Hand-over after the visit to a consumer brand that sells home electronics and has them made under contract.

They want an indoor Wi-Fi security camera shaped like a small standing astronaut. The ball head is the camera. It pans and tilts under power, and its visor swings up by hand. It stands on a shelf in family rooms, so people will handle it as a figure. Expect 100,000 a year.

**Seeing and hearing**
- 1080p picture, by day and in a dark room; two-way sound.
- Pan at least 320° in all, half a turn within 5 s. Tilt at least 20° up and 20° down.
- After a power cut it must find its own bearings.
- The raised visor must be clear of the picture. It stays where it is left.

**Figure**
- At most 190 mm high with the visor in any position, 110 mm wide and 90 mm deep with the arms hanging and the cable unplugged. At most 250 g.
- The arms pose by hand, at least 80° forward and back, and stay put.

**Handling, with the other hand round the body**
- 30 N backwards on the brow, 26 mm above the middle of the head.
- 20 N on the visor's edge and 20 N on a hand of the figure, both against the end of travel.
- 1 N·m twisting the head against the end of its pan.

**Power and connections**
- The brand's existing adapter: 5 V, 1.5 A, micro-USB B. The largest plug hood is 10.6 x 8.5 mm. Draw at most 6 W.
- The owner changes a microSD card (15 x 11 mm, 1 mm at its grip edge) and resets the camera with a pin, without opening anything.

**Surroundings**
- Indoors, 0 to 35 °C, switched on day and night.

Processes and suppliers are open. The brand cares about clean white surfaces, with no screws in sight from the front.

# The design

**What the brief really loads**

Moving a light head is easy; surviving hands is not. The brow push sets the neck. With the neck leaving the torso near z = 95 mm and the head's middle at 133.5, 30 N acts at 159.5, so the neck's root sees 30 x 64 = 1.9 N·m. The 1 N·m twist is forty times what a small geared motor delivers, so the stops must take it outside the gearbox. Power cuts call for hard stops to home against, which rules out endless rotation.

**Where the two motors go**

Both drives could sit in the chest, with a rod working the tilt. But the rod would share an 8 mm neck with the wires, and its joints would add play at the lens. I put the pan motor upright in the chest and the tilt motor in the head, where it also balances the lens and boards.

Both are 24BYJ48 geared steppers, 5 V, 64:1. The tilt motor sizes the ball: the far corner of its wire cover lies √(23.3² + 23.5² + 7.1²) = 33.8 mm from the centre. A ball of 36.5 mm radius with a 1.8 mm wall leaves 34.7 inside. The head is therefore 73 mm across and its crown stands at 170.

**A neck that spares the gearbox**

Hanging the head on the pan shaft would be simplest. At the shoulder of the shaft's flats the push gives 30 x 83 = 2,490 N·mm on about 6.6 mm³, or 380 MPa, too much for brass.

Instead an acetal post carries the head. Its 12.6 mm collar rests in a dish in the torso, a flange catches underneath, and its foot runs in a PA6 bush 15 mm lower. The shaft only slips into a flatted socket. The two bearings take about 160 and 130 N. The stem is 8 mm square with rounded corners. Less the wire channel it keeps about 73 mm³ at its root, so it sees 1,910 / 73 = 26 MPa, against some 60 for acetal. Its root has no fillet, and acetal is notch-sensitive, so that corner needs a radius and then a test.

At the tilt axis the motor's shaft is keyed into the post's eye. On the other side an axle runs on two lands in a second bush, so a twist of the head passes the motor by.

**Getting past 320° with stout stops**

A 40° lug against a fixed 18° block leaves only 302°. Thin stops would win the angle back and lose the strength. I add a loose ring: the post's lug pushes the ring's 40° finger, which slips 37.5° either way before it meets a block. Travel becomes 2 x (140 + 37.5) = 355°. At 1 N·m the finger meets the block with 1,000 / 10.35 = 97 N on about 5.3 mm², or 18 MPa. The bush's skirt backs the finger from outside.

Tilt needs no extra parts. The ends of the slot under the chin meet the stem at 22.5° each way.

**Torque in hand**

I estimate the head at 0.11 kg. Collar friction is 1.1 N x 0.3 x 5.7 mm = 2 N·mm, and reaching 45°/s in 0.1 s takes about 1 more. If the head's weight lies 5 mm off the tilt axis, tilt needs 5 N·mm, plus 2 for the visor. The motors are rated at 25 N·mm. The drag of the harness is still to be measured.

**Visor and arms that stay put**

Both use O-rings for friction. The visor's pair holds 6 N·mm greased, over the 2 of its weight and well under the 25 that turn the tilt drive. Its pins are moulded on and trapped between the head shells, so nothing shows outside. It swings 70°, which puts its lower edge about 36° above level and behind the front of the lens.

Each arm has a flanged peg trapped between the torso halves. Its ring holds 18 N·mm against about 2 from the arm's weight, and a lug stops it at 90° each way.

**Shells for 100,000 a year**

At this volume the shells, limbs and brackets are injection moulded. White ABS gives the finish. Walls are mostly 1.8 mm, with 1.5° of draft outside and 0.7° on bosses.

The torso parts into front and back. Left and right halves would run a seam down the chest, and could not close round both arms, the neck and the legs in one move. Case screws enter from behind, and the legs' screws from their inner sides. Each leg is an inner and an outer half, with a post that fits the torso within 0.02 mm a side so the figure does not wobble.

The face panel is polycarbonate that looks black and passes infrared, so the lamps hide behind it. The visor is dark polycarbonate. The bushes and stop ring are PA6, which runs well against acetal.

**Boards, wires and heat**

I buy a 38 x 38 mm camera module with sensor, processor and radio, and an M12 lens in a holder with a switched infrared filter. Our main board behind it drives motors, sound and filter. A ring board carries the 850 nm LEDs, not in the model yet, and a small inlet board sits low in the torso.

A slip ring is needless at 355°. Ten 0.6 mm wires climb a 3.2 mm channel in the post. Their pan loop is 65 mm long and needs 50.

The most current is 0.24 + 2 x 0.14 + 0.11 + 0.10 + 0.15 = 0.88 A, or 4.4 W. At night the head gives off about 1.9 W. Its surface is 0.0167 m², so at 10 W/m²K the shell runs 11 K over the room without vents. I expect the module to run some 45 K over the room, so it stands on the polycarbonate panel, and the card sits on the cooler main board.

**Order of assembly and service**

1. Fit the face, camera and main board into the front head shell, then lay in the visor from behind.
2. Fit the tilt drive, post and harness to the rear shell. Plug in with the shells side by side, and close the head.
3. Add pan bush, stop ring and pan motor below.
4. Lay the torso's back in a nest. Add speaker, head, inlet board, legs and arms, then the front and four screws.

The same screws open it for repair. The forearms are cemented round elbow and wrist, so an arm is replaced whole.

**Check against the brief**

- Volume: injection moulding suits it; the tools are neither worked out nor costed.
- Size: met. 172 mm high with the visor passing the crown, 97 wide, 77 deep.
- Mass: planned at 225 g; to be weighed.
- Pan and tilt range: met, 355° and 22.5° each way.
- Half a turn in 5 s: 4 s at 45°/s; to be tested with the harness in place.
- Finding its bearings: the stops allow homing; to be tested with the firmware.
- Picture, night view and sound: provided for; to be tested.
- Raised visor clear of the picture: met.
- Visor and arms stay put: met on paper. Dry visor rings hold twice as much, and the last push open could then nearly tip the figure, so they are greased. How far the rings set with age is to be tested.
- Arms: met, 90° each way.
- Brow push: it forces the tilt gears back until the slot's end meets the stem. The brow then stands about 8 mm higher, the neck sees some 29 MPa and its bearings take about 175 and 145 N. To be tested, the gears above all.
- Head twist: 18 MPa at the stops, against some 45 for damp PA6; to be tested. The twist in the slotted stem is still to be worked out.
- Visor, 20 N: at 38.4 mm from the axis it gives 768 N·mm. The stop lugs on the pins have a radius of 7.2 mm, so even if one takes it all, it meets the shell with 768 / 4.9 = 157 N on about 6.8 mm², or 23 MPa. A lug of 5.2 mm would press with 196 N on 4.2 mm², or 47 MPa, which is too much for ABS. To be tested.
- Hand, 20 N: about 24 MPa on the shoulder's lug; to be tested.
- Power: met, 4.4 W.
- Plug, card and reset: the card's way narrows to 11.5 x 1.4 mm, so met. The plug's recess is 8.8 mm high for the 8.5 hood, and the board has 0.1 of play each way, so the largest hood must be tried. The reset pin has its hole, but the button under it is still to be drawn. The raised visor covers the card slot and the reset hole, so both are used with the visor shut.
- 0 to 35 °C: in the warmest room the module would reach about 80 °C. Its maker must confirm that, or it needs a heat spreader; to be tested at both ends.
- No screws in sight from the front: met while the head faces forward; its own screws are at its back. Panned round, it shows them: their wells need plugs, or the brand must be asked.
- Clean white surfaces: white ABS; sink marks over the bosses are to be judged on the first mouldings.

One more point stays open. The slip-on shaft sockets leave about 2° of play at the head; if that shakes the picture, they must grip the flats. The pan motor's wire cover sits very close to the torso's back, where a shallow recess leaves it 0.4 mm.

design.py (build123d, millimetres) builds the pieces and their assembly, and ends with product, the parts list, where each made piece names the folder of its shop programs. Its other words: bodies: what moves as one, the first standing still; joins: how the copies of a body hold; joints: a tree, each at 0 in the pose drawn; holds_by: the pair that keeps a setting, or hand, or load; stops: copies that meet at the end of a range; followers: pushed along until they touch; cables: drawn only; order: each copy with the way it comes from, and how far; show: about six seconds of the product at work; pushed: stays until it is moved on; yearly: how many are made in a year; spec: the ratings, loads, sizes and flows of such a product; turn: leaves its place by turning; drives: what moves each axis; tools: tool points with their payload. Part 1 of 3:

FILE: design.py
"""Astronaut pan and tilt home camera: a ball head with a swing-up visor on a standing figure."""

from bisect import bisect
from functools import cache
from itertools import accumulate
from math import copysign, cos, dist, hypot, pi, radians, sin, sqrt, tan

from build123d import *


# Mouldings
WALL = 1.8
DRAFT = 1.5
BOSS_DRAFT = 0.7
FINE_DRAFT = 0.55
PLAY = 0.1  # a side, where mouldings locate each other
RUN = 0.3  # on the diameter of a running fit
SLIP = 0.1  # on the diameter of a seat that is pushed on by hand
SNUG = 0.02  # a side, where a moulding must not rock
CEMENT = 0.06  # on the diameter of a cemented seat
LEAD_IN = 0.3

# Thread-forming 2 mm screws: a well in one half, a boss in the other
PILOT_D, PILOT_DEPTH, PILOT_DRAFT = 1.6, 7, 0.6
PC_PILOT_D = 1.75  # wider, or polycarbonate cracks
CLEAR_D = 2.3
BOSS_D = 4.3
WELL_D, WELL_TUBE_D, WELL_FLOOR, WELL_WEB = 4.4, 6.6, 1.8, 5
SPIGOT = 0.8  # how far a boss reaches into the well or foot that it locates

# Axes
HEAD_Z = 133.5
PAN_HALF = 177.5
TILT_HALF = 22.5
TILT_POSE = 3
VISOR_SWING = 70
SHOULDER_Z = 82.3
ARM_X = 36.5
ARM_SWING = 90
ARM_POSE = 10
LEG_X = 18

# Head, from the ball's centre
BALL_R = 36.5
ROOM_R = BALL_R - WALL
LIP_H, LIP_T = 1.2, 0.9
FACE_A, FACE_B = 33.5, 16.6
NOTCH_X, NOTCH_Z, NOTCH_D = 14.3, -15, 1.6
CROWN_W, CROWN_L, CROWN_Y, CROWN_DEPTH = 29, 9.5, -14.4, 0.35
CARD_X, CARD_Y, CARD_TOP = -3.4, -13, 33
CARD, CARD_SLOT = (11, 15, 0.8), (12.5, 1.5)  # microSD card, and its slot
CARD_GRIP_L, CARD_GRIP_T = 1.5, 1  # the thicker edge on its label side
RESET_X, RESET_D = 9.1, 1.6
GUIDE_WALL, CARD_THROAT, CARD_GUIDE_Z = 1.1, (11.5, 1.4), 30  # a chute leads the card down to its socket
RESET_THROAT, RESET_GUIDE_Z = 1.2, 29  # and another a pin to the button
CLIP_X, CLIP_Z, CLIP_TOP, CLIP_FLOOR, CLIP_W, CLIP_T = 15, 16.5, 15, 20, 6.6, 1.3  # slotted ribs for the two leads that cross the seam
HEAD_SCREWS = [(x, z) for x in (-20, 20) for z in (-23, 23)]
HEAD_JOINT_Y = -5  # where wells and bosses meet

# Visor and its pins
VISOR_R, VISOR_T = 38.4, 1.4
VISOR_EDGE = [(-45, 28.9), (-12, 10.1), (7, 6.5)]  # from the side: y, and z above and below its middle
EAR_R, EAR_STEP = 3, 0.15
SHIELD_END_Y, SHIELD_END_R = -5, 6.5  # the shield's rounded end, which stands over the ear
THRUST_D, PAD_X = 14.5, 33.6  # the boss under each ear, and the pad inside it
PIVOT_D, PIVOT_X, PIVOT_LUG_R, PIVOT_END_X = 5, 35, 7.2, 32.3
# Soft O-rings 3 x 1.5 (50 Shore A), squeezed by 20 %: 6 N mm greased and 12 dry for the pair, over the 2 of the visor's weight and half the 25 that turn the tilt drive
PIVOT_STUB_D, PIVOT_CORD, PIVOT_GLAND_D, PIVOT_GLAND_X = 3, 1.5, 5.4, 33.2

# Face panel and optics
PANEL_R, PANEL_ROOM_R = 35.7, 33.5
PANEL_FLAT_Y, PANEL_RIM_Y = -33, -9
BORDER_W, BORDER_STEP = 1.3, 0.4  # the sunken band round the panel
PANEL_FLANGE = (32.6, 18.6)
TAB_Z, TAB_Y, TAB_W, TAB_T, TAB_RIM = 21, -22.5, 6, 1.4, 18.2
BEZEL_D, BEZEL_T, LOBE_R, LOBE_W = 20.4, 1.2, 11.3, 6
BEZEL_SPIGOT_D, BEZEL_END_Y = 16.6, -27.05
LENS_D, LENS_Y = 13.8, -34.2
LENS_HEAD, LENS_L, LENS_THREAD = 5, 13.2, 12  # M12 x 0.5
SENSOR_Z, WINDOW_D, WINDOW_Y = 13.6, 4.4, -32.6
WINDOW_SEAT_Y, WINDOW_FLANGE_D, WINDOW_FLANGE_T = -29.5, 5.2, 1.2
LDR_D, LDR_FLATS, LDR_H, LDR_LIFT, LDR_PITCH = 4.3, 3.6, 1.8, 0.6, 2.54
SHADE_D, SHADE_SQUEEZE = 6.6, 0.2  # the black sleeve that keeps the lamp's light from it
FOAM_D, FOAM_BORE, FOAM_T = 20.4, 14.2, 3
MIC_D, MIC_H, BOOT_D, BOOT_L, MIC_PORT_D = 4, 1.5, 5.6, 2.4, 2
MIC_X, MIC_SEAT_Y, MIC_TUBE_D, MIC_DUCT_D = -NOTCH_X, -24, 7.6, 3.4  # behind one of the two holes under the face
ANTENNA, ANTENNA_LEAN = (24, 8), 11
HOLDER = (26, 20, 4.5)  # filter holder
HOLDER_PITCH, HOLDER_TUBE_D, HOLDER_H, HOLDER_BOSS_H = 20, 14.4, 8, 6

# Boards: x and y as seen on their top sides
BOARD_HOLE_D = 2.2
MODULE_Y, MODULE_T, MODULE_W, MODULE_PITCH = -15.6, 1, 38, 34  # the stock 38 x 38 camera module
MODULE_SCREWS = [(u * MODULE_PITCH / 2, v * MODULE_PITCH / 2) for u, v in ((1, 1), (-1, 1), (1, -1))]  # the microphone lies before the fourth hole
MODULE_SOCKET_X, ANTENNA_SOCKET_Z, ANTENNA_SOCKET_H = 17, 12.5, 1.3
MAIN_Y, MAIN_T = -11, 1.2
MAIN_OUTLINE = [(5, -14.5), (5, -25.5), (12, -25.5), (16, -19.9), (22, -19.9), (22, 19.9), (17.2, 19.9), (17.2, 23.5), (11.5, 28.6)]
MAIN_WING = [(22, -19.9), (26.6, -14), (26.6, 14), (22, 19.9)]
MAIN_WINDOW = (4.8, 27.6, 1)  # width, height and y of its middle: the module's plugs come through it
MAIN_HOLES = [(-13.5, 22.5), (13.5, 22.5), (-8.6, -22), (8.6, -22)]
LED_Y, LED_T = -24, 1
LED_BOARD_D, LED_BOARD_W, LED_TAB_W, LED_BORE = 32, 39.6, 7, 15
LED_HOLES, LAMP_LEAD_Z = [(-16.5, 0), (16.5, 0)], -12.4
INLET_Z, INLET_T = 49.8, 1
INLET_OUTLINE = [(10.5, -16), (10.5, 19), (5, 19), (5, 24.4)]
USB_Y, USB, USB_FLARE = 25.4, (7.5, 5.6, 2.6), 0.27  # micro-USB B receptacle with a flared mouth
CARD_SOCKET, CARD_SOCKET_TOP = (14, 14.5, 1.8), 29.6
WIRE_D, WIRE_PITCH, SOCKET_W, SOCKET_H, PLUG_H = 0.8, 1.25, 3.4, 3.7, 4.6  # 1.25 mm wire-to-board connectors
WAYS = (10, 8, 6, 5, 4, 2)
HARNESS_WIRE_D = 0.6  # 30 AWG with a thin FEP wall; nine round one pack to 2.35
HARNESS_D, PINCH_W = 2.7, 2.4  # over the cloth tape at its grips, and as they squeeze it
# Each socket: its board, ways, x, y and turn; those in the head stand on the underside
SOCKETS = {
    "harness": ("main", 10, 13.2, -16.8, 0),
    "tilt": ("main", 5, 9.5, 10.5, 90),
    "lamp": ("main", 4, -16.8, -12.4, 0),
    "microphone": ("main", 2, -17.8, -17, 0),
    "filter": ("main", 2, -17.8, 14, 0),
    "card": ("main", 8, 23.6, 4.4, 90),
    "control": ("main", 6, 23.6, -7.3, 90),
    "module card": ("module", 8, MODULE_SOCKET_X, 4.4, 90),
    "module control": ("module", 6, MODULE_SOCKET_X, -7.3, 90),
    "harness foot": ("inlet", 10, 0, -13.2, 0),
    "pan": ("inlet", 5, 4.2, -8.4, 0),
    "speaker": ("inlet", 2, -5, -8.4, 0),
}

# 24BYJ48 geared stepper, from the face of its ears
CAN_D, CAN_H, CAN_OFFSET = 24, 19, 6.5
MOTOR_EAR_PITCH, MOTOR_EAR_W, MOTOR_EAR_T, MOTOR_EAR_HOLE = 31, 7, 0.8, 4.2
MOTOR_BOSS_D, MOTOR_BOSS_H = 9, 1.5
COVER_W, COVER_OUT, COVER_H = 14.2, 17, 16.3  # the wire cover starts flush with the ears' face
LEAD_Y, LEAD_Z = 20, -6.7  # where the lead leaves the side of the wire cover
SHAFT_D, SHAFT_L, SHAFT_FLATS, SHAFT_FLATS_L = 5, 10, 3, 6
SHAFT_L_TOL, SHAFT_FLATS_L_TOL = 0.5, 0.2  # either way
SHAFT_SOCKET_L = SHAFT_L + SHAFT_L_TOL + RUN  # the longest shaft does not bottom in the post
PAN_FACE_Z, TILT_FACE_X = 72.7, -7

# Motor mount
MOUNT_BOSS_D, MOUNT_BOSS_H, MOUNT_PILOT_D = 6.6, 7, 2.4
MOUNT_FOOT_Y, MOUNT_FOOT_T, MOUNT_FOOT_Z = 10.3, 3, -11.2
SADDLE_T, SADDLE_H = 2.2, 6

# Neck post
STEM, STEM_R, SLOT_PLAY = 8, 1.5, 0.5
COLLAR_D, COLLAR_T = 12.6, 0.9  # carries the head's weight
JOURNAL_D, NECK_FLANGE_D, NECK_FLANGE_T = 10, 14, 1.5
HUB_D, NECK_FOOT_D, NECK_FOOT_TOP = 9, 12, 80.6
CHANNEL_W, CHANNEL_FLOOR, CHANNEL_Z = 3.2, 0.5, (85, 128)  # the harness's way
BELL_X, BELL_TOP, BELL_ANGLE = 2, 90, 35  # its flared lower mouth
PINCH_Z = (94, 105)  # ribs that grip the harness
POCKET, POCKET_FLOOR, POCKETS_Z = (2.4, 3.4), -2.2, (86.5, 101, 106, 111, 116, 121, 126)  # they core out the post's back
EYE_D, AXLE_D, AXLE_TIP_D, AXLE_LAND, AXLE_CORE_D = 9, 7.4, 6.8, 3, 3.4

# The spigots locate a motor within 0.15 and its bush within 0.1; the bush's play and the shaft's own in its motor take up those 0.25
BUSH_RUN = 0.4

# Tilt bush: two lands on a three-point foot take a twist of the head past the motor
BUSH_X, BUSH_D, BUSH_L = 4.9, 11, 11
BUSH_FOOT_Y, BUSH_FOOT_W, BUSH_PITCH, BUSH_TOE, BUSH_KEEL_T = 16, 6.6, 18, 15.7, 2.2

# Pan bush, the post's lower bearing, with a clip for the harness
PAN_BUSH_Z, PAN_BUSH_R, PAN_BUSH_T = 77.6, 13.1, 2.6
PAN_BUSH_FOOT_Y, PAN_BUSH_FOOT_H, CLIP_Y = 15, 6.6, -15.2

# Pan stop: the post's lug pushes the ring's finger against either block in the bush's skirt, which backs the finger from outside
STOP_SECTOR, STOP_BLOCK = 40, 18
STOP_SLIP = PAN_HALF - (180 - STOP_SECTOR)
LUG_R, LUG_H, FINGER_R = 9, 3, 11.4

# Torso rows: z, half width, front depth, back depth, fullness, tilt, sag, breastbone hollow
TORSO = [
    (40.3, 6.5, 12, 12, 2.6, 0.5, 0, 0),
    (41.7, 9.3, 17, 17.5, 2.4, 0.3, 0, 0),
    (44.7, 14.5, 19.8, 21.5, 2.2, 0, -0.5, 0),
    (47.7, 19.3, 21.2, 24, 2.2, 0, -1.5, 0),
    (50.5, 21.4, 21.4, 25.2, 2.2, 0, -2.5, 0),
    (54.5, 21, 21.2, 25.6, 2.2, 0, -3.4, 0),
    (57, 21.9, 22.3, 26.2, 2.2, 0, -3.2, 0),
    (60, 22.5, 23.1, 26.4, 2.2, 0, -2.4, 0),
    (65.5, 22.9, 23.4, 26.4, 2.2, 0, -1, 0),
    (70.5, 24.2, 23.6, 26.4, 2.1, 0, -0.5, 0),
    (73, 24.9, 24.4, 26.4, 2.1, 0, -0.5, 0.5),
    (76, 25.6, 25.8, 26.4, 2.1, 0, -0.5, 1.2),
    (83, 26.1, 26.4, 26.2, 2.1, 0, 0, 1.3),
    (89, 25.6, 25.3, 25.4, 2.1, 0, 0, 0.6),
    (92, 24.2, 23.4, 24, 2.2, 0, 0, 0),
    (94.3, 21, 19.8, 21, 2.3, -0.2, 0, 0),
    (95.4, 15, 13.5, 14.5, 2.4, -0.35, 0, 0),
]
TORSO_TOP = TORSO[-1][0]
NECK_DISH_D, NECK_DISH_Z = 25, 94.8
BACK_FULLNESS = 2.5
BELT_Z, BELT_X, BELT_T = 52.8, 20.9, 2.4
BELT_FRONT, BELT_BACK = (20.6, -3, 1.8), (24.5, 0, 2.4)  # depth, sag and half height in the middle
BELT_HALF = 2.7
BELT_SECTION = [(0, -1), (0.75, -0.75), (1, 0), (0.75, 0.75), (0, 1), (-0.75, 0.75), (-1, 0), (-0.75, -0.75)]
BUCKLE_Z, BUCKLE_D, BUCKLE_Y = 51.6, 7.6, -23.9
LINE_W, LINE_DEPTH = 0.8, 0.5
CREASE_W = 1.1  # between belly and belt
CHEST_LINE = [(7.3, 53.4), (8.1, 70), (3.9, 74.3), (4.5, 91.2), (10, 93.9), (10, 96)]
HIP_LINE = [(7, 42.8), (9.2, 45.3), (13.2, 47.4)]
VENT_X, VENT_Z, VENT_PITCH, VENT = 13, 62.7, 3.6, (6.6, 2.1)
SHOULDER_RING = [(21, 12.4), (24.9, 11.8), (26.2, 10.3), (26.9, 8.7), (27, 7.9), (27.7, 7.6), (27.9, 6.5), (28.3, 6.2), (28.4, 0)]  # x, radius
RING_NOTCH_Y, RING_NOTCH_H = -9.3, 10
SHOULDER_SEAT_X, SHOULDER_STUB_X, SHOULDER_GLAND_X = 25.6, 19.7, 20.7
STUB_D, FRICTION_CORD, SHOULDER_GLAND_D = 5, 1.5, 7.4  # O-ring 5 x 1.5, squeezed by 20 %: 18 N mm against the 2 of an arm's weight
SADDLE_HALF = 5.2  # of the rib that carries the stub
CHEST_SCREW, CHEST_JOINT_Y = (15.3, 88), -8.5
HIP_SCREW, HIP_SHELF_Z = (15.5, 51.5), (51.7, 53.4)  # the shelf holds the top of the leg's post
CHEST_PILOT, HIP_PILOT = 10, 9  # cored down to the wall
RAIL_T = 1.2
SPEAKER_D, SPEAKER_H, SPEAKER_RIM, SPEAKER_Z, SPEAKER_Y = 20, 4, 1.6, 83.2, 20
GRILLE_D, GRILLE_PITCH = 2, 3.4
MOTOR_ROOM, SPEAKER_LIP_GAP = 0.4, 12  # round the pan motor's wire cover, and the break in the speaker's lip over it
CREASE_GAP = 18  # at the back the crease stops short of the wall behind that cover

# Arms, from the shoulder axis and the arm's middle line; upper arm rows: z, inner x, outer x, half depth
UPPER_ARM = [(-15.8, -5.2, 4.9, 5), (-15.2, -6, 5.7, 5.9), (-13.5, -6.8, 6.1, 6.6), (-9.5, -7.4, 5.7, 6.9), (-4.5, -7.3, 4.4, 6.2),
             (0, -5.7, 2.3, 4.3), (2.8, -3.6, 0.3, 2.2), (3.7, -2.2, -0.9, 0.7)]
BUTTON_Z, BUTTON_D, BUTTON_X = -9.6, 6, 6.5
SHOULDER_BALL_R, SHOULDER_BALL_X = 5.3, -7
PEG_D, PEG_FLANGE_D, PEG_FLANGE_T, PEG_LUG_R, PEG_LUG_W = 7.6, 10.6, 2.8, 8, 8
ELBOW_D, ELBOW_Z = 9.6, -18.6
ELBOW_NECK_D, ELBOW_WALL, ELBOW_KEY = 7.8, 1.6, (4.7, 1.6)
# Forearm rows: z, inner x, outer x, half depth, fullness
FOREARM = [(-43, -5.5, 7.3, 6.4, 3), (-41, -5.8, 8.6, 7.1, 3), (-37, -6.4, 9.7, 7.6, 3), (-30, -6.9, 10.1, 7.8, 3),
           (-24.5, -7.3, 9.4, 7.8, 3), (-22, -7.2, 9.1, 7.7, 3), (-19, -5.6, 8.6, 6.7, 3), (-16, -4.4, 8, 5.6, 3)]
FOREARM_WALL, SLEEVE_STEP = 2.2, 0.8
CUFF = [(-9, -40.5), (0.7, -34.9), (3, -38.8), (4, -41.5), (7.5, -41.7), (12, -40)]  # the forearm's lower edge
ELBOW_GUARD = [(12, -16.9), (7, -16.9), (5.2, ELBOW_Z), (-9, ELBOW_Z)]  # its upper edge
SLEEVE = [(-9, -23.5), (-1.5, -24), (1.2, -25), (2, -27.5), (2.2, -43), (-9, -43)]  # the sunken inner side
SLEEVE_RIBS, SLEEVE_RIB_W, SLEEVE_RIB_END = (-30.2, -34.2), 2.5, -0.7
FOREARM_PINS, PIN_D, PIN_L = [(-1.8, -26), (4.2, -26)], 2, 3
WRIST_X, WRIST_Y, WRIST_Z, WRIST_FLOOR, WRIST_LIP = (-2.6, 5.2), 3.6, -32.4, 1.5, 1.3
FIST = [(-5.2, -38.4), (0.65, -35.1), (2.85, -38.9), (3.9, -41.65), (7.1, -41.85), (6.7, -45), (5.4, -47.3), (3, -48.7), (-2.8, -48.5), (-5.3, -46.2)]
FIST_Y = (-6.3, 5.8)
THUMB, THUMB_Y = [(0.6, -35.2), (2.7, -38.9), (-5.7, -44), (-7.6, -40.4)], -8
FINGER_PITCH = 2.8
BADGE_Z, BADGE_T, BADGE_RING_D, BADGE_X = -34, 1.1, 6.4, 12
BADGE = [(0, 7.6), (0.9, 7.6), (1.5, 4.4), (2.8, 4), (3.4, 3), (5.6, 2), (5.6, -2), (3.4, -3), (2.8, -4), (1.3, -4.4), (1.2, -7.2), (0, -7.2)]
BADGE_PEG_D = 2.4

# Leg rows, from the seam: z, front y, back y, inner depth, outer depth, fullness, tilt
PAD_T = 1
BOOT = [
    (PAD_T, -32.5, 27, 16.6, 17.1, 3.5, 0.22),
    (2.2, -33, 27.5, 17.1, 17.6, 3.5, 0.15),
    (8.2, -33, 27.5, 17.3, 17.8, 3.5, 0),
    (11, -31.8, 27.5, 17.1, 17.5, 3.4, 0),
    (14, -29.1, 27, 16.3, 16.7, 3.3, -0.1),
    (16, -26.2, 25.3, 14.8, 15.1, 3.2, -0.2),
    (17.6, -23, 19, 11.8, 12, 3.1, -0.3),
    (19, -18.2, 12, 6.5, 6.5, 3, -0.4),
]
BOOT_CREASE = 2  # the row at which the upright welt meets the cap
SHIN = [  # cuff, shin, knee groove and thigh; the shin's lower edge is level
    (13, -18.8, 21.5, 11.9, 12.1, 5, 0),
    (20.8, -17.6, 20.5, 11.3, 11.5, 5, 0),
    (22, -18.8, 22, 13.2, 13.2, 5, 0),
    (32.8, -15.9, 15.5, 10.4, 9.7, 4.5, 0),
    (38, -9.6, 7.6, 7, 5.4, 4, 0),
    (38.9, -10.6, 8.4, 9.3, 6.9, 4, 0),
    (51, -9.2, 6.6, 8.2, 3.8, 4, 0),
]
SHIN_ROOM = [  # the wall lies inside these rows
    (11, -18.9, 21.5, 11.9, 12.1, 5, 0),
    (22, -17.8, 20.7, 11.7, 11.8, 5, 0),
    (32.3, -15.9, 15.5, 10.4, 9.7, 4.5, 0),
    (37.8, -9.6, 7.6, 7.2, 5.6, 4, 0),
    (42, -10.1, 7.9, 8.6, 6, 4, 0),
    (52, -9.1, 6.5, 8.1, 3.6, 4, 0),
]
KNEE_W, KNEE_Y, KNEE_Z = 5.6, -12.6, (34.6, 38.6)
HIP_Z, HIP_SLOPE = 46, 30  # the thigh's top at the seam, and its slant
HIP_POST_W, HIP_POST_L, HIP_POST_TOP = 5.2, 8, 54.4
ANKLE, ANKLE_TILT = (14.4, 6.7, 16.8), 13
ANKLE_BOSS_D, ANKLE_DISC_D, ANKLE_DISC_T = 14.8, 12.6, 1
ANKLE_PEG_D, ANKLE_PEG_L = 3, 3
LEG_SCREWS = [(-10.5, 7, 7), (10, 28.5, 1.2), (17, 7, 6)]  # y, z, and x where well and boss meet
PAD, PAD_R, PADS_Y = (24, 8), 3, (-25, 20)

X, Y, Z = Vector(1, 0, 0), Vector(0, 1, 0), Vector(0, 0, 1)
FRONT, BACK = -1, 1
INNER, OUTER = -1, 1
FAR = 60


# ---------------------------------------------------------------- shapes that several pieces use

def peg(start, way, d, length, draft=0.0):
    """A peg or core pin that is d across at its start, and widens by the draft."""
    plane = Plane(start, z_dir=way)
    if draft:
        return Solid.make_cone(d / 2, d / 2 + length * tan(radians(draft)), length, plane)
    return Solid.make_cylinder(d / 2, length, plane)


def block(x, y, z):
    """A box between three pairs of coordinates."""
    (x0, x1), (y0, y1), (z0, z1) = sorted(x), sorted(y), sorted(z)
    return Solid.make_box(x1 - x0, y1 - y0, z1 - z0, Plane((x0, y0, z0)))


def wall_along_y(outline, start, end, draft=0.0):
    """An outline in x and z, drawn from one y to another; it widens by the draft."""
    with BuildPart() as wall:
        with BuildSketch(Plane.XZ.offset(-start)):
            with BuildLine():
                Polyline(outline, close=True)
            make_face()
        face = wall.pending_faces[0]
        face = face if face.normal_at().Y * (end - start) > 0 else -face
        extrude(face, abs(end - start), taper=-draft)
    return wall.part


def oblong(x, z):
    return [(x[0], z[0]), (x[1], z[0]), (x[1], z[1]), (x[0], z[1])]


def turned(profile, axis, through=(0, 0, 0)):
    """A profile of (distance along the axis, radius), revolved about that axis."""
    across = Z if abs(axis.Z) < 0.5 else Y
    corners = [Vector(through) + axis * along + across * r for along, r in profile]
    return Solid.revolve(Face(Wire.make_polygon(corners)), 360, Axis(through, axis))


def ball(radius):
    """A sphere with its poles on the y axis, which is the pull of all round shells."""
    return Solid.make_sphere(radius, Plane((0, 0, 0), x_dir=(0, 0, -1), z_dir=(0, 1, 0)))


def sector(radius, start, end):
    """The outline of a slice of a circle between two angles."""
    with BuildSketch() as slice_:
        with BuildLine():
            arc = CenterArc((0, 0), radius, start, end - start)
            Polyline(arc @ 1, (0, 0), arc @ 0)
        make_face()
    return slice_.sketch


def pilot(mouth, way, depth=PILOT_DEPTH, d=PILOT_D):
    """The cored hole of a thread-forming screw, with its lead-in; it has its size 2.5 in."""
    top, foot = (d / 2 + (2.5 - along) * tan(radians(PILOT_DRAFT)) for along in (LEAD_IN, depth))
    return turned([(-0.1, 0), (-0.1, top + LEAD_IN + 0.1), (LEAD_IN, top), (depth, foot), (depth, 0)], way, mouth)


def well(joint, way, spigot=SPIGOT):
    """What a screw well takes out of its tube: the boss's seat, the screw's hole and room for head and driver."""
    joint = Vector(joint)
    cuts = [peg(joint - way, way, CLEAR_D, WELL_FLOOR + 2), peg(joint + way * WELL_FLOOR, way, WELL_D, FAR / 2 + 5, BOSS_DRAFT)]
    return cuts + [peg(joint, -way, BOSS_D + 2 * PLAY, spigot + 0.1, 8)] if spigot else cuts


def foot_hole(face, way):
    """The screw's hole in a bracket's foot, and the square-bottomed seat that the shell's boss enters."""
    floor, r = -SPIGOT, BOSS_D / 2 + PLAY
    return turned([(1, 0), (1, r + LEAD_IN), (0.15, r + LEAD_IN), (-LEAD_IN, r), (floor, r), (floor, CLEAR_D / 2),
                   (-MOUNT_FOOT_T - 0.5, CLEAR_D / 2), (-MOUNT_FOOT_T - 0.5, 0)], way, face)


def gland(start, end, d, centre):
    """A split O-ring gland along x; its edges at the parting are eased, so that closing does not nip the ring."""
    r, ease = d / 2, 0.35 * d / 2
    with BuildPart() as bore:
        with BuildSketch(Plane.YZ.offset(start)):
            Circle(r)
            Polygon((0, -1.15 * r), (ease, -0.9 * r), (ease, 0.9 * r), (0, 1.15 * r), (-ease, 0.9 * r), (-ease, -0.9 * r), align=None)
        extrude(amount=end - start)
    return bore.part.translate(centre)


def section(row, out, spans):
    """Half an outline, from the parting plane round to it again; it leans in by the draft."""
    z, u0, u1, depth, fullness, tilt, sag, hollow = row
    across, past = (X if out.Y else Y), 0.3
    half, lean = (u1 - u0) / 2, tan(radians(DRAFT)) * depth
    fine = []
    for k in range(401):
        turn = k * pi / 400
        v = sin(turn) ** (2 / fullness) if 0 < k < 400 else 0
        u = (half - lean * v) * copysign(abs(cos(turn)) ** (2 / fullness), cos(turn))
        fine.append((u + (u0 + u1) / 2, (depth + past - hollow / (1 + (u / 4) ** 2) ** 2) * v - past, z + tilt * v + sag * v * v))
    run = [0, *accumulate(dist(a, b) for a, b in zip(fine, fine[1:]))]
    points = []
    for k in range(spans + 1):
        s = run[-1] * k / spans
        i = min(bisect(run, s), 400) - 1
        u, reach, height = (a + (b - a) * (s - run[i]) / (run[i + 1] - run[i]) for a, b in zip(fine[i], fine[i + 1]))
        points.append(across * u + out * reach + Z * height)
    ends = [(across * -lean + (out * (depth + past) + Z * tilt) * way).normalized() * (run[-1] / spans) for way in (1, -1)]
    curve = Edge.make_spline(points, ends, parameters=list(range(spans + 1)), scale=False)
    return Wire([curve, Edge.make_line(points[-1], points[0])])


def even(rows, count):
    """Rows at even steps, on curves that pass through the given ones without overshooting."""
    steps = [hypot(b[0] - a[0], max(abs(v - u) for u, v in zip(a[1:4], b[1:4]))) for a, b in zip(rows, rows[1:])]
    rates = [[(v - u) / h for u, v in zip(a, b)] for a, b, h in zip(rows, rows[1:], steps)]
    slopes = [rates[0], *([2 * p * q / (p + q) if p * q > 0 else 0 for p, q in zip(a, b)] for a, b in zip(rates, rates[1:])), rates[-1]]
    laid = []
    for i in range(count):
        s, k = i * sum(steps) / (count - 1), 0
        while k < len(steps) - 1 and s > steps[k]:
            s, k = s - steps[k], k + 1
        t, h = s / steps[k], steps[k]
        laid.append([(1 + 2 * t) * (1 - t) ** 2 * a + t * (1 - t) ** 2 * h * p + t * t * (3 - 2 * t) * b + t * t * (t - 1) * h * q
                     for a, b, p, q in zip(rows[k], rows[k + 1], slopes[k], slopes[k + 1])])
    return laid


def inset(rows, wall, closed):
    """The rows of the surface that lies one wall further in; closed ends move in too."""
    low, high, inner = rows[0][0], rows[-1][0], []
    for k, row in enumerate(rows):
        a, b = rows[max(k - 1, 0)], rows[min(k + 1, len(rows) - 1)]
        lift = wall * (1 - 2 * (row[0] - low) / (high - low)) if closed else 0
        moved = []
        for column, way in ((1, -1), (2, 1), (3, 1)):
            slope = way * (b[column] - a[column]) / (b[0] - a[0])
            moved.append(row[column] - way * wall * max(hypot(1, slope) - slope * lift / wall, 0.5))
        inner.append((row[0] + lift, *moved, *row[4:]))
    return inner


def half_body(rows, out, wall=0.0, closed=True, count=0, spans=14):
    """Half a sculpted body on the side `out` of its parting plane, smooth through count sections, or else creased at each row.
    A row is z, two edges at the parting, depth, fullness (2 is an ellipse), and tilt, sag and hollow at full depth."""
    rows = [(*row, 0, 0, 0)[:8] for row in rows]
    rows = inset(rows, wall, closed) if wall else rows
    whole = Solid.make_loft([section(row, out, spans) for row in (even(rows, count) if count else rows)], ruled=not count)
    return whole.split(Plane((0, 0, 0), z_dir=out), Keep.TOP)


# ---------------------------------------------------------------- torso

@cache
def trunk(side, wall=0.0):
    """Chest, waist and pelvis."""
    if side == FRONT:
        rows = [(z, -half, half, front, n, tilt, sag, hollow) for z, half, front, _, n, tilt, sag, hollow in TORSO]
    else:
        rows = [(z, -half, half, back, BACK_FULLNESS, tilt) for z, half, _, back, _, tilt, _, _ in TORSO]
    return half_body(rows, Y * side, wall, count=32, spans=24 if side == FRONT else 14)


def belt_station(side, angle):
    """A point on the belt's middle line, and its half height there."""
    depth, sag, middle_half = BELT_FRONT if side == FRONT else BELT_BACK
    fullness = 2.2 if side == FRONT else BACK_FULLNESS
    c, s = cos(radians(angle)), sin(radians(angle))
    r = (abs(c / BELT_X) ** fullness + abs(s / depth) ** fullness) ** (-1 / fullness)
    v = (r * s / depth) ** 2
    return Vector(r * c, side * r * s, BELT_Z + sag * v), BELT_HALF + (middle_half - BELT_HALF) * v


def belt(side):
    hoops = []
    for angle in range(-15, 196, 15):
        middle, half = belt_station(side, angle)
        plane = Plane(middle, x_dir=Z, z_dir=(-sin(radians(angle)), side * cos(radians(angle)), 0))
        points = [plane.from_local_coords((half * p, side * BELT_T * q)) for p, q in BELT_SECTION]
        hoops.append(Wire(Edge.make_spline(points, periodic=True, parameters=list(range(len(points) + 1)))))
    return Solid.make_loft(hoops).split(Plane((0, 0, 0), z_dir=Y * side), Keep.TOP)


def waist_crease(side):
    """The groove over the belt, under which the belly tucks."""
    edge = [(middle.X, middle.Z + half + 0.1) for middle, half in (belt_station(side, angle) for angle in range(20, 161, 20))]
    edge = [(BELT_X + 3, BELT_Z + BELT_HALF + 0.4), *edge, (-BELT_X - 3, BELT_Z + BELT_HALF + 0.4)]
    with BuildPart() as crease:
        for y in (0, FAR / 2):
            lean = y * tan(radians(BOSS_DRAFT))
            with BuildSketch(Plane.XZ.offset(-side * y)):
                with BuildLine():
                    low, high = (Spline([(x, z + rise) for x, z in edge]) for rise in (-lean, CREASE_W + lean))
                    Line(low @ 0, high @ 0)
                    Line(low @ 1, high @ 1)
                make_face()
        loft(ruled=True)
        add(trunk(side, LINE_DEPTH), mode=Mode.SUBTRACT)
        if side == BACK:
            add(wall_along_y(oblong((-CREASE_GAP / 2, CREASE_GAP / 2), (BELT_Z, PAN_FACE_Z)), FAR / 2, 0, DRAFT), mode=Mode.SUBTRACT)
    return crease.part


def shoulder_ring(side, hand):
    with BuildPart() as ring:
        add(turned([(SHOULDER_RING[0][0], 0), *SHOULDER_RING], X * hand, (0, 0, SHOULDER_Z)))
        add(block((-FAR, FAR), (0, side * FAR), (0, 2 * FAR)), mode=Mode.INTERSECT)
        notch = (SHOULDER_Z - RING_NOTCH_H / 2, SHOULDER_Z + RING_NOTCH_H / 2)
        add(block((-FAR, FAR), (side * abs(RING_NOTCH_Y), side * FAR), notch), mode=Mode.SUBTRACT)
    return ring.part


@cache
def torso_skin(side):
    with BuildPart() as skin:
        add(trunk(side))
        add(waist_crease(side), mode=Mode.SUBTRACT)
        add(belt(side))
        add([shoulder_ring(side, hand) for hand in (-1, 1)])
    return skin.part


def shoulder_seat(hand):
    """Bore, flange pocket and O-ring gland of an arm's peg; the pocket's lower half is wider, for the lug."""
    centre, floor, back = (0, 0, SHOULDER_Z), SHOULDER_SEAT_X, SHOULDER_SEAT_X - PEG_FLANGE_T - 0.4

    def pocket(r):
        return turned([(back - 0.1, 0), (back + 0.1, r), (floor - 0.1, r), (floor + 0.1, 0)], X * hand, centre)

    with BuildPart() as seat:
        add(pocket(PEG_LUG_R + 0.3))
        add(block((-FAR, FAR), (-FAR, FAR), (0, SHOULDER_Z + PEG_LUG_W / 2)), mode=Mode.INTERSECT)
        add(pocket(PEG_FLANGE_D / 2 + 0.3))
        for start, d in ((floor - 1, PEG_D), (SHOULDER_STUB_X - 1, STUB_D + RUN)):
            add(peg((hand * start, 0, SHOULDER_Z), X * hand, d, 5))
        add(gland(hand * SHOULDER_GLAND_X, hand * (back + 0.5), SHOULDER_GLAND_D, centre))
    return seat.part


def shoulder_ribs(side):
    """The saddles that carry the stubs of the arms' pegs, each with a roof out to the wall that stops the lug."""
    inner, outer = SHOULDER_STUB_X, SHOULDER_SEAT_X - PEG_FLANGE_T - 0.6
    low, roof, top = SHOULDER_Z - SADDLE_HALF, SHOULDER_Z + PEG_LUG_W / 2, SHOULDER_Z + SADDLE_HALF
    outline = [(inner, low), (outer, low), (outer, roof - 0.1), (FAR / 2, roof - 0.1), (FAR / 2, top), (inner, top)]
    if side == BACK:  # a web joins it to the screw's tube
        outline[-1:] = [(CHEST_SCREW[0], top), (CHEST_SCREW[0], roof), (inner, roof)]
    return [wall_along_y([(hand * x, z) for x, z in outline], 0, side * 24, BOSS_DRAFT) for hand in (-1, 1)]


def hip_shelves(side):
    """From the board's rails to the wall: they tie the hip bosses and close round the tops of the legs' posts."""
    return [wall_along_y(oblong((hand * (INLET_OUTLINE[0][0] + 0.5), hand * FAR / 2), HIP_SHELF_Z), 0, side * FAR / 2, BOSS_DRAFT) for hand in (-1, 1)]


def hip_slot(side, hand):
    """A snug socket for the leg's post, with a lead-in."""
    outline = oblong((hand * (LEG_X - HIP_POST_W - SNUG), hand * (LEG_X + SNUG)), (40, HIP_POST_TOP + 1))
    return wall_along_y(outline, side * (HIP_POST_L / 2 + SNUG), -side, BOSS_DRAFT) + wall_along_y(outline, side * 0.5, -side * 0.1, 30)


def neck_bore(side):
    """The post's upper bearing, in a shallow dish whose floor rises by the draft."""
    with BuildPart() as bore:
        add(wall_along_y(oblong((-FAR, FAR), (NECK_DISH_Z, TORSO_TOP + 1)), -side * 0.5, side * NECK_DISH_D, -FINE_DRAFT))
        add(peg((0, 0, 0), Z, NECK_DISH_D, 2 * FAR), mode=Mode.INTERSECT)
        add(peg(Z * (TORSO_TOP - 4), Z, JOURNAL_D + RUN, 4))
    return bore.part


def inlet_rails(side):
    """Two grooved rails that the inlet board slides in."""
    (half, front), (_, back) = INLET_OUTLINE[:2]
    z = (INLET_Z - PLAY, INLET_Z + INLET_T + PLAY)
    with BuildPart() as rails:
        for hand in (-1, 1):
            x = (hand * (half - 1), hand * (half + PLAY + RAIL_T))
            add(wall_along_y(oblong(x, (z[0] - RAIL_T + 0.1, z[1] + RAIL_T - 0.1)), 0, side * FAR / 2, BOSS_DRAFT))
        end = front - 2 * PLAY if side == FRONT else back + 2 * PLAY
        add(wall_along_y(oblong((-half - 2 * PLAY, half + 2 * PLAY), z), end, -side, BOSS_DRAFT), mode=Mode.SUBTRACT)
    return rails.part


def both_hands(point):
    return [(hand * point[0], point[1]) for hand in (-1, 1)]


def torso_joints():
    """Where each of the four case screws' wells ends."""
    return [(x, CHEST_JOINT_Y, z) for x, z in both_hands(CHEST_SCREW)] + [(x, HIP_POST_L / 2, z) for x, z in both_hands(HIP_SCREW)]


def pan_mount_seats():
    return [(x, MOUNT_FOOT_Y - SPIGOT, z) for x, z in both_hands((MOTOR_EAR_PITCH / 2, PAN_FACE_Z + MOUNT_FOOT_Z))]


def pan_bush_seats():
    return [(x, PAN_BUSH_FOOT_Y - SPIGOT, z) for x, z in both_hands((MOTOR_EAR_PITCH / 2, PAN_BUSH_Z + PAN_BUSH_FOOT_H / 2))]


def chest_relief():
    """Panel lines, the rims of the leg openings and three dummy vents each side, sunk evenly into the front."""
    with BuildPart() as relief:
        for line, half, draft in ((CHEST_LINE, LINE_W / 2 - 0.15, FINE_DRAFT), (HIP_LINE, LINE_W, 0)):
            add(wall_along_y([(x - half, z) for x, z in line] + [(x + half, z) for x, z in line[::-1]], -6, -FAR / 2, draft))
        with BuildSketch(Plane.XZ.offset(6)):
            with Locations((VENT_X, VENT_Z)), GridLocations(0, VENT_PITCH, 1, 3):
                SlotOverall(*VENT, rotation=4)
        extrude(amount=24, dir=-Y)
        mirror(about=Plane.YZ)
        add(trunk(FRONT, LINE_DEPTH), mode=Mode.SUBTRACT)
    return relief.part


def make_torso_front():
    seats = [(x, CHEST_JOINT_Y, z) for x, z in both_hands(CHEST_SCREW)] + [(x, -HIP_POST_L / 2, z) for x, z in both_hands(HIP_SCREW)]
    with BuildPart() as fittings:
        add([peg(seat, -Y, BOSS_D, 20, BOSS_DRAFT) for seat in seats])
        add([inlet_rails(FRONT), *hip_shelves(FRONT), *shoulder_ribs(FRONT)])
        add(trunk(FRONT, WALL / 2), mode=Mode.INTERSECT)
    with BuildPart() as front:
        add(torso_skin(FRONT))
        add(chest_relief(), mode=Mode.SUBTRACT)
        r = BUCKLE_D / 2
        buckle = [(-3.6, 0), (-3.6, r), (-0.7, r), (-0.2, r - 0.3), (0, r - 0.9), (0, r - 1.5), (-0.3, r - 2.1), (-0.9, r - 2.7), (-1, 0)]
        add(turned(buckle, -Y, (0, BUCKLE_Y, BUCKLE_Z)))
        add(trunk(FRONT, WALL), mode=Mode.SUBTRACT)
        add(fittings.part)
        add([neck_bore(FRONT), *(cut for hand in (-1, 1) for cut in (shoulder_seat(hand), hip_slot(FRONT, hand)))], mode=Mode.SUBTRACT)
        add([pilot(seat, -Y, depth) for seat, depth in zip(seats, [CHEST_PILOT] * 2 + [HIP_PILOT] * 2)], mode=Mode.SUBTRACT)
    return front.part


def usb_mouth():
    """The opening for the receptacle on its board's tongue, and a recess for the plug's hood."""
    with BuildPart() as mouth:
        plane = Plane((0, USB_Y, INLET_Z + INLET_T + USB[2] / 2), x_dir=X, z_dir=Y)
        with BuildSketch(plane):
            RectangleRounded(12, 8.8, 1.5)  # takes the largest micro-USB hood, 10.6 x 8.5
        extrude(amount=4, taper=-DRAFT)
        with BuildSketch(plane):
            RectangleRounded(USB[0] + 2 * (USB_FLARE + RUN), USB[2] + 2 * (USB_FLARE + RUN), 0.4)
            with Locations((0, (USB[2] + INLET_T) / 2)):
                Rectangle(2 * INLET_OUTLINE[-1][0] + 0.4, INLET_T + 0.4)
        extrude(amount=-4)
    return mouth.part


def motor_room():
    """Room for the pan motor's wire cover: a flat under the speaker's seat, a break in its lip, and a shallow recess in the wall."""
    half, floor, mouth = COVER_W / 2 + MOTOR_ROOM, CAN_OFFSET + COVER_OUT + MOTOR_ROOM, SPEAKER_Y - SPEAKER_H
    z = (PAN_FACE_Z - COVER_H - MOTOR_ROOM, PAN_FACE_Z + MOTOR_ROOM)
    lip = oblong((-SPEAKER_LIP_GAP / 2, SPEAKER_LIP_GAP / 2), (PAN_FACE_Z, SPEAKER_Z))
    return [wall_along_y(oblong((-half, half), z), floor, mouth, DRAFT), wall_along_y(lip, SPEAKER_Y, mouth, DRAFT)]


def make_torso_back():
    joints, speaker = torso_joints(), Vector(0, SPEAKER_Y, SPEAKER_Z)
    with BuildPart() as fittings:
        add([peg((x, y - SPIGOT if y < 0 else y, z), Y, WELL_TUBE_D, 40, BOSS_DRAFT) for x, y, z in joints])
        add([peg(seat, Y, BOSS_D, 20, BOSS_DRAFT) for seat in pan_mount_seats() + pan_bush_seats()])
        add([inlet_rails(BACK), *hip_shelves(BACK), *shoulder_ribs(BACK)])
        add(peg(speaker - Y * 1.5, Y, SPEAKER_D + 2.6, 10, BOSS_DRAFT))
        add(peg(speaker + Y * 10, -Y, SPEAKER_D - 2 * SPEAKER_RIM - 0.4, 12, DRAFT), mode=Mode.SUBTRACT)
        add(trunk(BACK, WALL / 2) + block((-FAR, FAR), (-FAR, 0), (0, 2 * FAR)), mode=Mode.INTERSECT)
    with BuildPart() as back:
        add(torso_skin(BACK))
        add(trunk(BACK, WALL), mode=Mode.SUBTRACT)
        add(fittings.part)
        add([neck_bore(BACK), *(cut for hand in (-1, 1) for cut in (shoulder_seat(hand), hip_slot(BACK, hand)))], mode=Mode.SUBTRACT)
        add([cut for joint in joints for cut in well(joint, Y, SPIGOT if joint[1] < 0 else 0)], mode=Mode.SUBTRACT)
        add([pilot(seat, Y, 6.6) for seat in pan_mount_seats() + pan_bush_seats()], mode=Mode.SUBTRACT)
        add([peg(speaker, -Y, SPEAKER_D + 2 * PLAY, 14.5, BOSS_DRAFT), usb_mouth()], mode=Mode.SUBTRACT)
        add(motor_room(), mode=Mode.SUBTRACT)
        with BuildSketch(Plane(speaker, x_dir=X, z_dir=Y)):
            Circle(GRILLE_D / 2)
            for ring in (1, 2):
                with PolarLocations(ring * GRILLE_PITCH, 6 * ring):
                    Circle(GRILLE_D / 2)
        extrude(amount=10, mode=Mode.SUBTRACT)
    return back.part


# ---------------------------------------------------------------- legs

def ankle_plane(offset=0.0):
    return Plane(ANKLE, x_dir=Y, z_dir=(cos(radians(ANKLE_TILT)), 0, sin(radians(ANKLE_TILT)))).offset(offset)


def ankle_slice(d, low, high):
    """A cylinder along x between two planes parallel to the slanting ankle face."""
    rod = peg((-5, *ANKLE[1:]), X, d, 35)
    return rod.split(ankle_plane(low), Keep.TOP).split(ankle_plane(high), Keep.BOTTOM)


def above_hip(drop=0.0):
    """All that lies over the slanting top of the thigh."""
    rise = tan(radians(HIP_SLOPE)) * FAR
    return wall_along_y([(-FAR, HIP_Z - drop - rise), (FAR, HIP_Z - drop + rise), (FAR, 2 * FAR), (-FAR, 2 * FAR)], -FAR, FAR)


@cache
def leg_body(side, wall=0.0):
    """Boot, shin and thigh of the left leg; with a wall, the room inside."""
    def rows(table):
        return [(z, front, back, inner if side == INNER else outer, n, tilt) for z, front, back, inner, outer, n, tilt in table]
    with BuildPart() as body:
        if wall:
            add(half_body(rows(BOOT), X * side, wall, count=20))
        else:
            add([half_body(rows(part), X * side, count=count) for part, count in ((BOOT[:BOOT_CREASE + 1], 8), (BOOT[BOOT_CREASE:], 14))])
        add(half_body(rows(SHIN_ROOM if wall else SHIN), X * side, wall, closed=False))
        if side == INNER:
            add(above_hip(wall), mode=Mode.SUBTRACT)
        else:
            add(ankle_slice(ANKLE_BOSS_D - 2 * wall, -9, -wall))
            add(ankle_slice(ANKLE_BOSS_D + 0.6 + 2 * wall, -wall, 9), mode=Mode.SUBTRACT)
            if not wall:
                add(above_hip(), mode=Mode.SUBTRACT)
    return body.part


def knee(side):
    """Half of the dummy hinge on the front of the knee."""
    with BuildPart() as hinge:
        for width, proud in ((KNEE_W / 2, 0), (KNEE_W / 6, 0.3)):
            with BuildSketch(Plane.YZ):
                with Locations((KNEE_Y - proud, sum(KNEE_Z) / 2)):
                    RectangleRounded(4, KNEE_Z[1] - KNEE_Z[0] + proud, 0.9, align=(Align.MIN, Align.CENTER))
            extrude(amount=side * width)
    return hinge.part


def hip_hole():
    return peg((HIP_SCREW[0] - LEG_X, -FAR, HIP_SCREW[1]), Y, CLEAR_D, 2 * FAR)


@cache
def make_left_leg_inner():
    joints = [(x, y, z) for y, z, x in LEG_SCREWS]
    with BuildPart() as tubes:
        add([peg((x + SPIGOT, y, z), -X, WELL_TUBE_D, 30, BOSS_DRAFT) for x, y, z in joints])
        with BuildSketch(Plane.YZ):  # webs tie the two low tubes to the sole
            with Locations([(y, z) for _, y, z in joints if z < BOOT[2][0]]):
                Rectangle(WELL_WEB, 6, align=(Align.CENTER, Align.MAX))
            with Locations((0, HIP_Z)), GridLocations(HIP_POST_L - WALL, 0, 2, 1):  # ribs carry the hip post into the thigh
                Rectangle(WALL - 0.3, 6.5, align=(Align.CENTER, Align.MAX))
        extrude(amount=-20, taper=-BOSS_DRAFT)
        add(leg_body(INNER, WALL / 2) + block((0, 10), (-FAR, FAR), (0, FAR)), mode=Mode.INTERSECT)
    with BuildPart() as leg:
        add([leg_body(INNER), knee(INNER)])
        add(leg_body(INNER, WALL), mode=Mode.SUBTRACT)
        add(tubes.part)
        # Hip post: it stands in the torso's socket, and the lower screw clamps it between two bosses
        foot = HIP_Z - HIP_POST_W * tan(radians(HIP_SLOPE))
        post = [(0, HIP_Z - 1), (-HIP_POST_W, foot - 1), (-HIP_POST_W, HIP_POST_TOP - 1), (1 - HIP_POST_W, HIP_POST_TOP - 0.1), (0, HIP_POST_TOP)]
        add(wall_along_y(post, -HIP_POST_L / 2, HIP_POST_L / 2))
        add([hip_hole(), *(cut for joint in joints for cut in well(joint, -X))], mode=Mode.SUBTRACT)
    return leg.part


@cache
def make_left_leg_outer():
    joints = [(x, y, z) for y, z, x in LEG_SCREWS]
    with BuildPart() as bosses:
        add([peg(joint, X, BOSS_D, 20, BOSS_DRAFT) for joint in joints])
        add(leg_body(OUTER, WALL / 2), mode=Mode.INTERSECT)
    with BuildPart() as leg:
        add([leg_body(OUTER), knee(OUTER)])
        add(leg_body(OUTER, WALL), mode=Mode.SUBTRACT)
        add(bosses.part)
        add([pilot((x, y, z), X, 9 if z < BOOT[2][0] else PILOT_DEPTH) for x, y, z in joints], mode=Mode.SUBTRACT)
        add(peg(Vector(ANKLE) - X * 4, X, ANKLE_PEG_D, 8), mode=Mode.SUBTRACT)
    return leg.part


def make_right_leg_inner():
    with BuildPart() as leg:
        mirror(make_left_leg_inner(), about=Plane.YZ)
    return leg.part


def make_right_leg_outer():
    with BuildPart() as leg:
        mirror(make_left_leg_outer(), about=Plane.YZ)
    return leg.part


def make_ankle_disc():
    with BuildPart() as disc:
        add(ankle_slice(ANKLE_DISC_D, 0, ANKLE_DISC_T).translate(-Vector(ANKLE)))
        r = (ANKLE_PEG_D - CEMENT) / 2
        add(turned([(-0.5, 0), (-0.5, r), (ANKLE_PEG_L - LEAD_IN, r), (ANKLE_PEG_L, r - LEAD_IN), (ANKLE_PEG_L, 0)], -X))
    return disc.part


def make_foot_pad():
    with BuildPart() as pad:
        with BuildSketch():
            RectangleRounded(*PAD, PAD_R)
        extrude(amount=PAD_T)
    return pad.part


# ---------------------------------------------------------------- arms

def upper_arm_cores():
    """The two hollows: up from the elbow, and in from the shoulder peg."""
    return [turned([(-23, 0), (-23, 2.85), (-8, 2.6), (-4.5, 2), (-3.4, 0)], Z),
            turned([(-17.5, 0), (-17.5, 1.55), (-2, 1.4), (-1, 0)], X)]


def make_upper_arm():
    face = SHOULDER_RING[-1][0] + PLAY - ARM_X
    seat = SHOULDER_SEAT_X - PLAY - ARM_X
    neck = ELBOW_Z - ELBOW_WALL - PLAY
    with BuildPart() as arm:
        hoops = []
        for z, inner, outer, depth in even(UPPER_ARM, 16):
            centre, half = (inner + outer) / 2, (outer - inner) / 2
            points = [(centre + half * sin(k * pi / 6), depth * cos(k * pi / 6), z) for k in range(12)]
            hoops.append(Wire(Edge.make_spline(points, periodic=True, parameters=list(range(13)))))
        add(Solid.make_loft(hoops))
        r = BUTTON_D / 2
        button = [(3, 0), (3, r), (BUTTON_X - 0.6, r), (BUTTON_X - 0.35, r - 0.4), (BUTTON_X - 0.3, r - 1), (BUTTON_X, r - 1.1), (BUTTON_X + 0.1, 0)]
        add(turned(button, X, (0, 0, BUTTON_Z)))
        add(Solid.make_sphere(SHOULDER_BALL_R, Plane((SHOULDER_BALL_X, 0, 0), z_dir=X)).split(Plane.YZ.offset(face), Keep.TOP))
        # Shoulder peg, with a stub for the O-ring, a flange and a stop lug
        r, flange, stub, end = (PEG_D - RUN) / 2, PEG_FLANGE_D / 2, STUB_D / 2, SHOULDER_STUB_X - ARM_X
        add(turned([(end, 0), (end, stub - 0.2), (end + LEAD_IN, stub), (seat - PEG_FLANGE_T, stub), (seat - PEG_FLANGE_T + 0.1, flange),
                    (seat - 0.05, flange), (seat, r), (face + 1, r), (face + 1, 0)], X))
        add(peg(X * (seat - PLAY), -X, 2 * PEG_LUG_R, PEG_FLANGE_T - 0.25) & block((-FAR, 0), (-PEG_LUG_W / 2, PEG_LUG_W / 2), (-2, -FAR)))
        # Elbow: collar, keyed neck and flange
        r, collar = ELBOW_NECK_D / 2, ELBOW_D / 2
        add(turned([(-14, 0), (-14, collar), (ELBOW_Z + PLAY, collar), (ELBOW_Z + PLAY / 2, r), (neck, r), (neck - 0.05, collar), (neck - 1.3, collar), (neck - 1.4, 0)], Z))
        add(block((ELBOW_NECK_D / 2 - 0.5, ELBOW_KEY[0]), (-ELBOW_KEY[1] / 2, ELBOW_KEY[1] / 2), (ELBOW_Z + 0.5, neck - 0.5)))
        add(upper_arm_cores(), mode=Mode.SUBTRACT)
    return arm.part

@cache
def forearm_body(side, wall=0.0):
    return half_body(FOREARM, Y * side, wall, closed=False, count=14, spans=12)


def forearm_seats():
    """What the halves close round: the elbow's keyed neck and flange, the wrist, and the badge's peg."""
    neck, key = ELBOW_Z - ELBOW_WALL, ELBOW_KEY[1] / 2 + PLAY / 2
    return [peg((0, 0, neck - 0.5), Z, ELBOW_NECK_D + PLAY, 4),
            peg((0, 0, neck - 0.06), -Z, ELBOW_D + 2 * PLAY, 1.8),
            block((0, ELBOW_KEY[0] + 0.2), (-key, key), (neck - 0.5, ELBOW_Z + 1)),
            block((WRIST_X[0] - PLAY, WRIST_X[1] + PLAY), (-WRIST_Y - PLAY, WRIST_Y + PLAY), (WRIST_Z + 0.5, WRIST_Z - WRIST_FLOOR - 0.5)),
            peg((6.5, 0, BADGE_Z), X, BADGE_PEG_D + PLAY, 6)]


def forearm_half(side):
    """Shell with its sunken, ribbed inner side, the elbow wall and the wrist floor."""
    with BuildPart() as sleeve:
        add(wall_along_y(SLEEVE, -side, side * 10))
        with BuildSketch(Plane.XZ):
            with Locations([(SLEEVE_RIB_END, z) for z in SLEEVE_RIBS]):
                SlotOverall(12, SLEEVE_RIB_W, align=(Align.MAX, Align.CENTER))
        extrude(amount=12, both=True, mode=Mode.SUBTRACT)
        add(forearm_body(side, SLEEVE_STEP), mode=Mode.SUBTRACT)
    with BuildPart() as room:
        add(forearm_body(side, FOREARM_WALL))
        add(wall_along_y(oblong((-12, 12), (ELBOW_Z - ELBOW_WALL, 0)), 0, side * 10, BOSS_DRAFT), mode=Mode.SUBTRACT)
        add(wall_along_y(oblong((-12, 12), (WRIST_Z - WRIST_FLOOR, WRIST_Z - PLAY)), 0, side * 10, BOSS_DRAFT), mode=Mode.SUBTRACT)
        add([peg((x, 0, z), Y * side, BOSS_D, 10, BOSS_DRAFT) for x, z in FOREARM_PINS], mode=Mode.SUBTRACT)
    with BuildPart() as half:
        add(forearm_body(side))
        add(wall_along_y(CUFF + ELBOW_GUARD, 0, side * 10, -BOSS_DRAFT), mode=Mode.INTERSECT)
        add(sleeve.part, mode=Mode.SUBTRACT)
        add(room.part, mode=Mode.SUBTRACT)
        add(forearm_seats(), mode=Mode.SUBTRACT)
    return half.part


def make_forearm_pin_half():
    r = (PIN_D - CEMENT) / 2
    with BuildPart() as half:
        add(forearm_half(FRONT))
        add([turned([(-0.5, 0), (-0.5, r), (PIN_L - LEAD_IN, r), (PIN_L, r - LEAD_IN), (PIN_L, 0)], Y, (x, 0, z)) for x, z in FOREARM_PINS])
    return half.part


def make_forearm_socket_half():
    r = PIN_D / 2
    with BuildPart() as half:
        add(forearm_half(BACK))
        add([turned([(-0.1, 0), (-0.1, r + LEAD_IN), (LEAD_IN, r), (PIN_L + 1.5, r), (PIN_L + 1.5, 0)], Y, (x, 0, z)) for x, z in FOREARM_PINS], mode=Mode.SUBTRACT)
    return half.part


def fist_core():
    """The hollow that comes in through the wrist."""
    with BuildPart() as core:
        with BuildSketch(Plane.XY.offset(WRIST_Z + 3)):
            with Locations((sum(WRIST_X) / 2, 0)):
                RectangleRounded(WRIST_X[1] - WRIST_X[0] - 2.2, 2 * WRIST_Y - 2, 0.5)
        extrude(amount=17, dir=-Z, taper=BOSS_DRAFT)
    return core.part


@cache
def make_left_fist():
    (x0, x1), top = WRIST_X, WRIST_Z + WRIST_LIP
    wrist = [(x0, -42), (x1, -42), (x1, WRIST_Z), (x1 + 1, WRIST_Z), (x1 + 1, top), (x0 - 1, top), (x0 - 1, WRIST_Z), (x0, WRIST_Z)]
    with BuildPart() as fist:
        add(wall_along_y(FIST, -WRIST_Y, FIST_Y[1], -DRAFT))
        add(wall_along_y(FIST, -WRIST_Y, FIST_Y[0], -DRAFT))
        add(wall_along_y(THUMB, -WRIST_Y, THUMB_Y, -DRAFT))
        add(wall_along_y(wrist, -WRIST_Y, WRIST_Y, -BOSS_DRAFT))
        # Gaps between the four fingers, and the thumb's two joints
        gap = [(-6, -41.5), (-4.3, -41.5), (-4.3, -45.8), (-2.6, -47.4), (-2.6, -49), (-6, -49)]
        add([wall_along_y(gap, k * FINGER_PITCH - 0.5, k * FINGER_PITCH + 0.5) for k in (-1, 0, 1)], mode=Mode.SUBTRACT)
        root, _, _, tip = (Vector(x, THUMB_Y, z) for x, z in THUMB)
        for share in (0.3, 0.68):
            with Locations(Plane(root + (tip - root) * share, x_dir=tip - root, z_dir=Y)):
                Box(0.8, 10, 0.8, mode=Mode.SUBTRACT)
        add(fist_core(), mode=Mode.SUBTRACT)
    return fist.part


def make_right_fist():
    with BuildPart() as fist:
        mirror(make_left_fist(), about=Plane.YZ)
    return fist.part


def make_wrist_badge():
    with BuildPart() as badge:
        with BuildSketch(Plane.YZ.offset(5)):
            with BuildLine():
                Polyline([(y, BADGE_Z + z) for y, z in BADGE], close=True)
            make_face()
        extrude(amount=10, dir=X)
        add(forearm_body(BACK, -BADGE_T), mode=Mode.INTERSECT)
        add(forearm_body(BACK, -0.03), mode=Mode.SUBTRACT)
        mirror(about=Plane.XZ)
        r = BADGE_RING_D / 2
        dial = [(-1.6, 0), (-1.6, r), (-0.2, r), (0, r - 0.2), (0, r - 1), (-0.5, r - 1.2), (-0.5, 1), (-0.1, 0.8), (-0.1, 0)]
        add(turned(dial, X, (BADGE_X, 0, BADGE_Z)))
        r = BADGE_PEG_D / 2
        add(turned([(7, 0), (7, r - LEAD_IN), (7 + LEAD_IN, r), (10.6, r), (10.6, 0)], X, (0, 0, BADGE_Z)))
    return badge.part


# ---------------------------------------------------------------- head

def half_space(side, start=0.0):
    return block((-FAR, FAR), (start, side * FAR), (-FAR, FAR))


def face_opening(grow=0.0):
    """The elliptic opening, which widens toward the back."""
    with BuildPart() as opening:
        for y, flare in ((-40, -0.45), (-7, 0.15)):
            with BuildSketch(Plane.XZ.offset(-y)):
                Ellipse(FACE_A + flare + grow, FACE_B + flare + 0.3 + grow)
        loft(ruled=True)
    return opening.part


def neck_slot(side):
    """The slot that the neck swings in; its rounded ends are the tilt stops."""
    down = Vector(0, side * sin(radians(TILT_HALF)), -cos(radians(TILT_HALF)))
    half, end, length = STEM / 2 + SLOT_PLAY, STEM / 2 + 0.02, 24
    wide = half + length * tan(radians(1))
    with BuildPart() as slot:
        with BuildSketch(Plane(down * 24, x_dir=X * -side, z_dir=down)) as outline:
            Polygon((-half, end), (-wide, end - length), (wide, end - length), (half, end), align=None)
            fillet(outline.vertices().group_by(Axis.Y)[-1], STEM_R + SLOT_PLAY)
        extrude(amount=16)
    return slot.part


def crown_outline(grow=0.0):
    with BuildPart() as prism:
        with BuildSketch(Plane.XY.offset(20)):
            with Locations((0, CROWN_Y)):
                RectangleRounded(CROWN_W + 2 * grow, CROWN_L + 2 * grow, 2 + grow)
        extrude(amount=40)
    return prism.part


def crown_holes():
    """Card slot and reset pinhole; both narrow down their guides."""
    with BuildPart() as holes:
        for z, size in ((CARD_GUIDE_Z - 0.5, CARD_THROAT), (CARD_TOP, CARD_SLOT), (CARD_TOP + 6, (CARD_SLOT[0] + 0.2, CARD_SLOT[1] + 0.2))):
            with BuildSketch(Plane.XY.offset(z)):
                with Locations((CARD_X, CARD_Y)):
                    RectangleRounded(*size, 0.3)
        loft(ruled=True)
        low, top = RESET_GUIDE_Z - 0.5, CARD_TOP + 6
        add(turned([(low, 0), (low, RESET_THROAT / 2), (CARD_TOP - 1, RESET_D / 2), (top, RESET_D / 2 + 0.1), (top, 0)], Z, (RESET_X, CARD_Y, 0)))
    return holes.part


def crown_guides():
    """The blocks under the crown that those two holes run through."""
    back = CARD_Y + CARD_SLOT[1] / 2 + GUIDE_WALL
    return [wall_along_y(oblong((x - width / 2 - GUIDE_WALL, x + width / 2 + GUIDE_WALL), (z, BALL_R)), back, back - 10, BOSS_DRAFT)
            for x, width, z in ((CARD_X, CARD_SLOT[0], CARD_GUIDE_Z), (RESET_X, RESET_D, RESET_GUIDE_Z))]
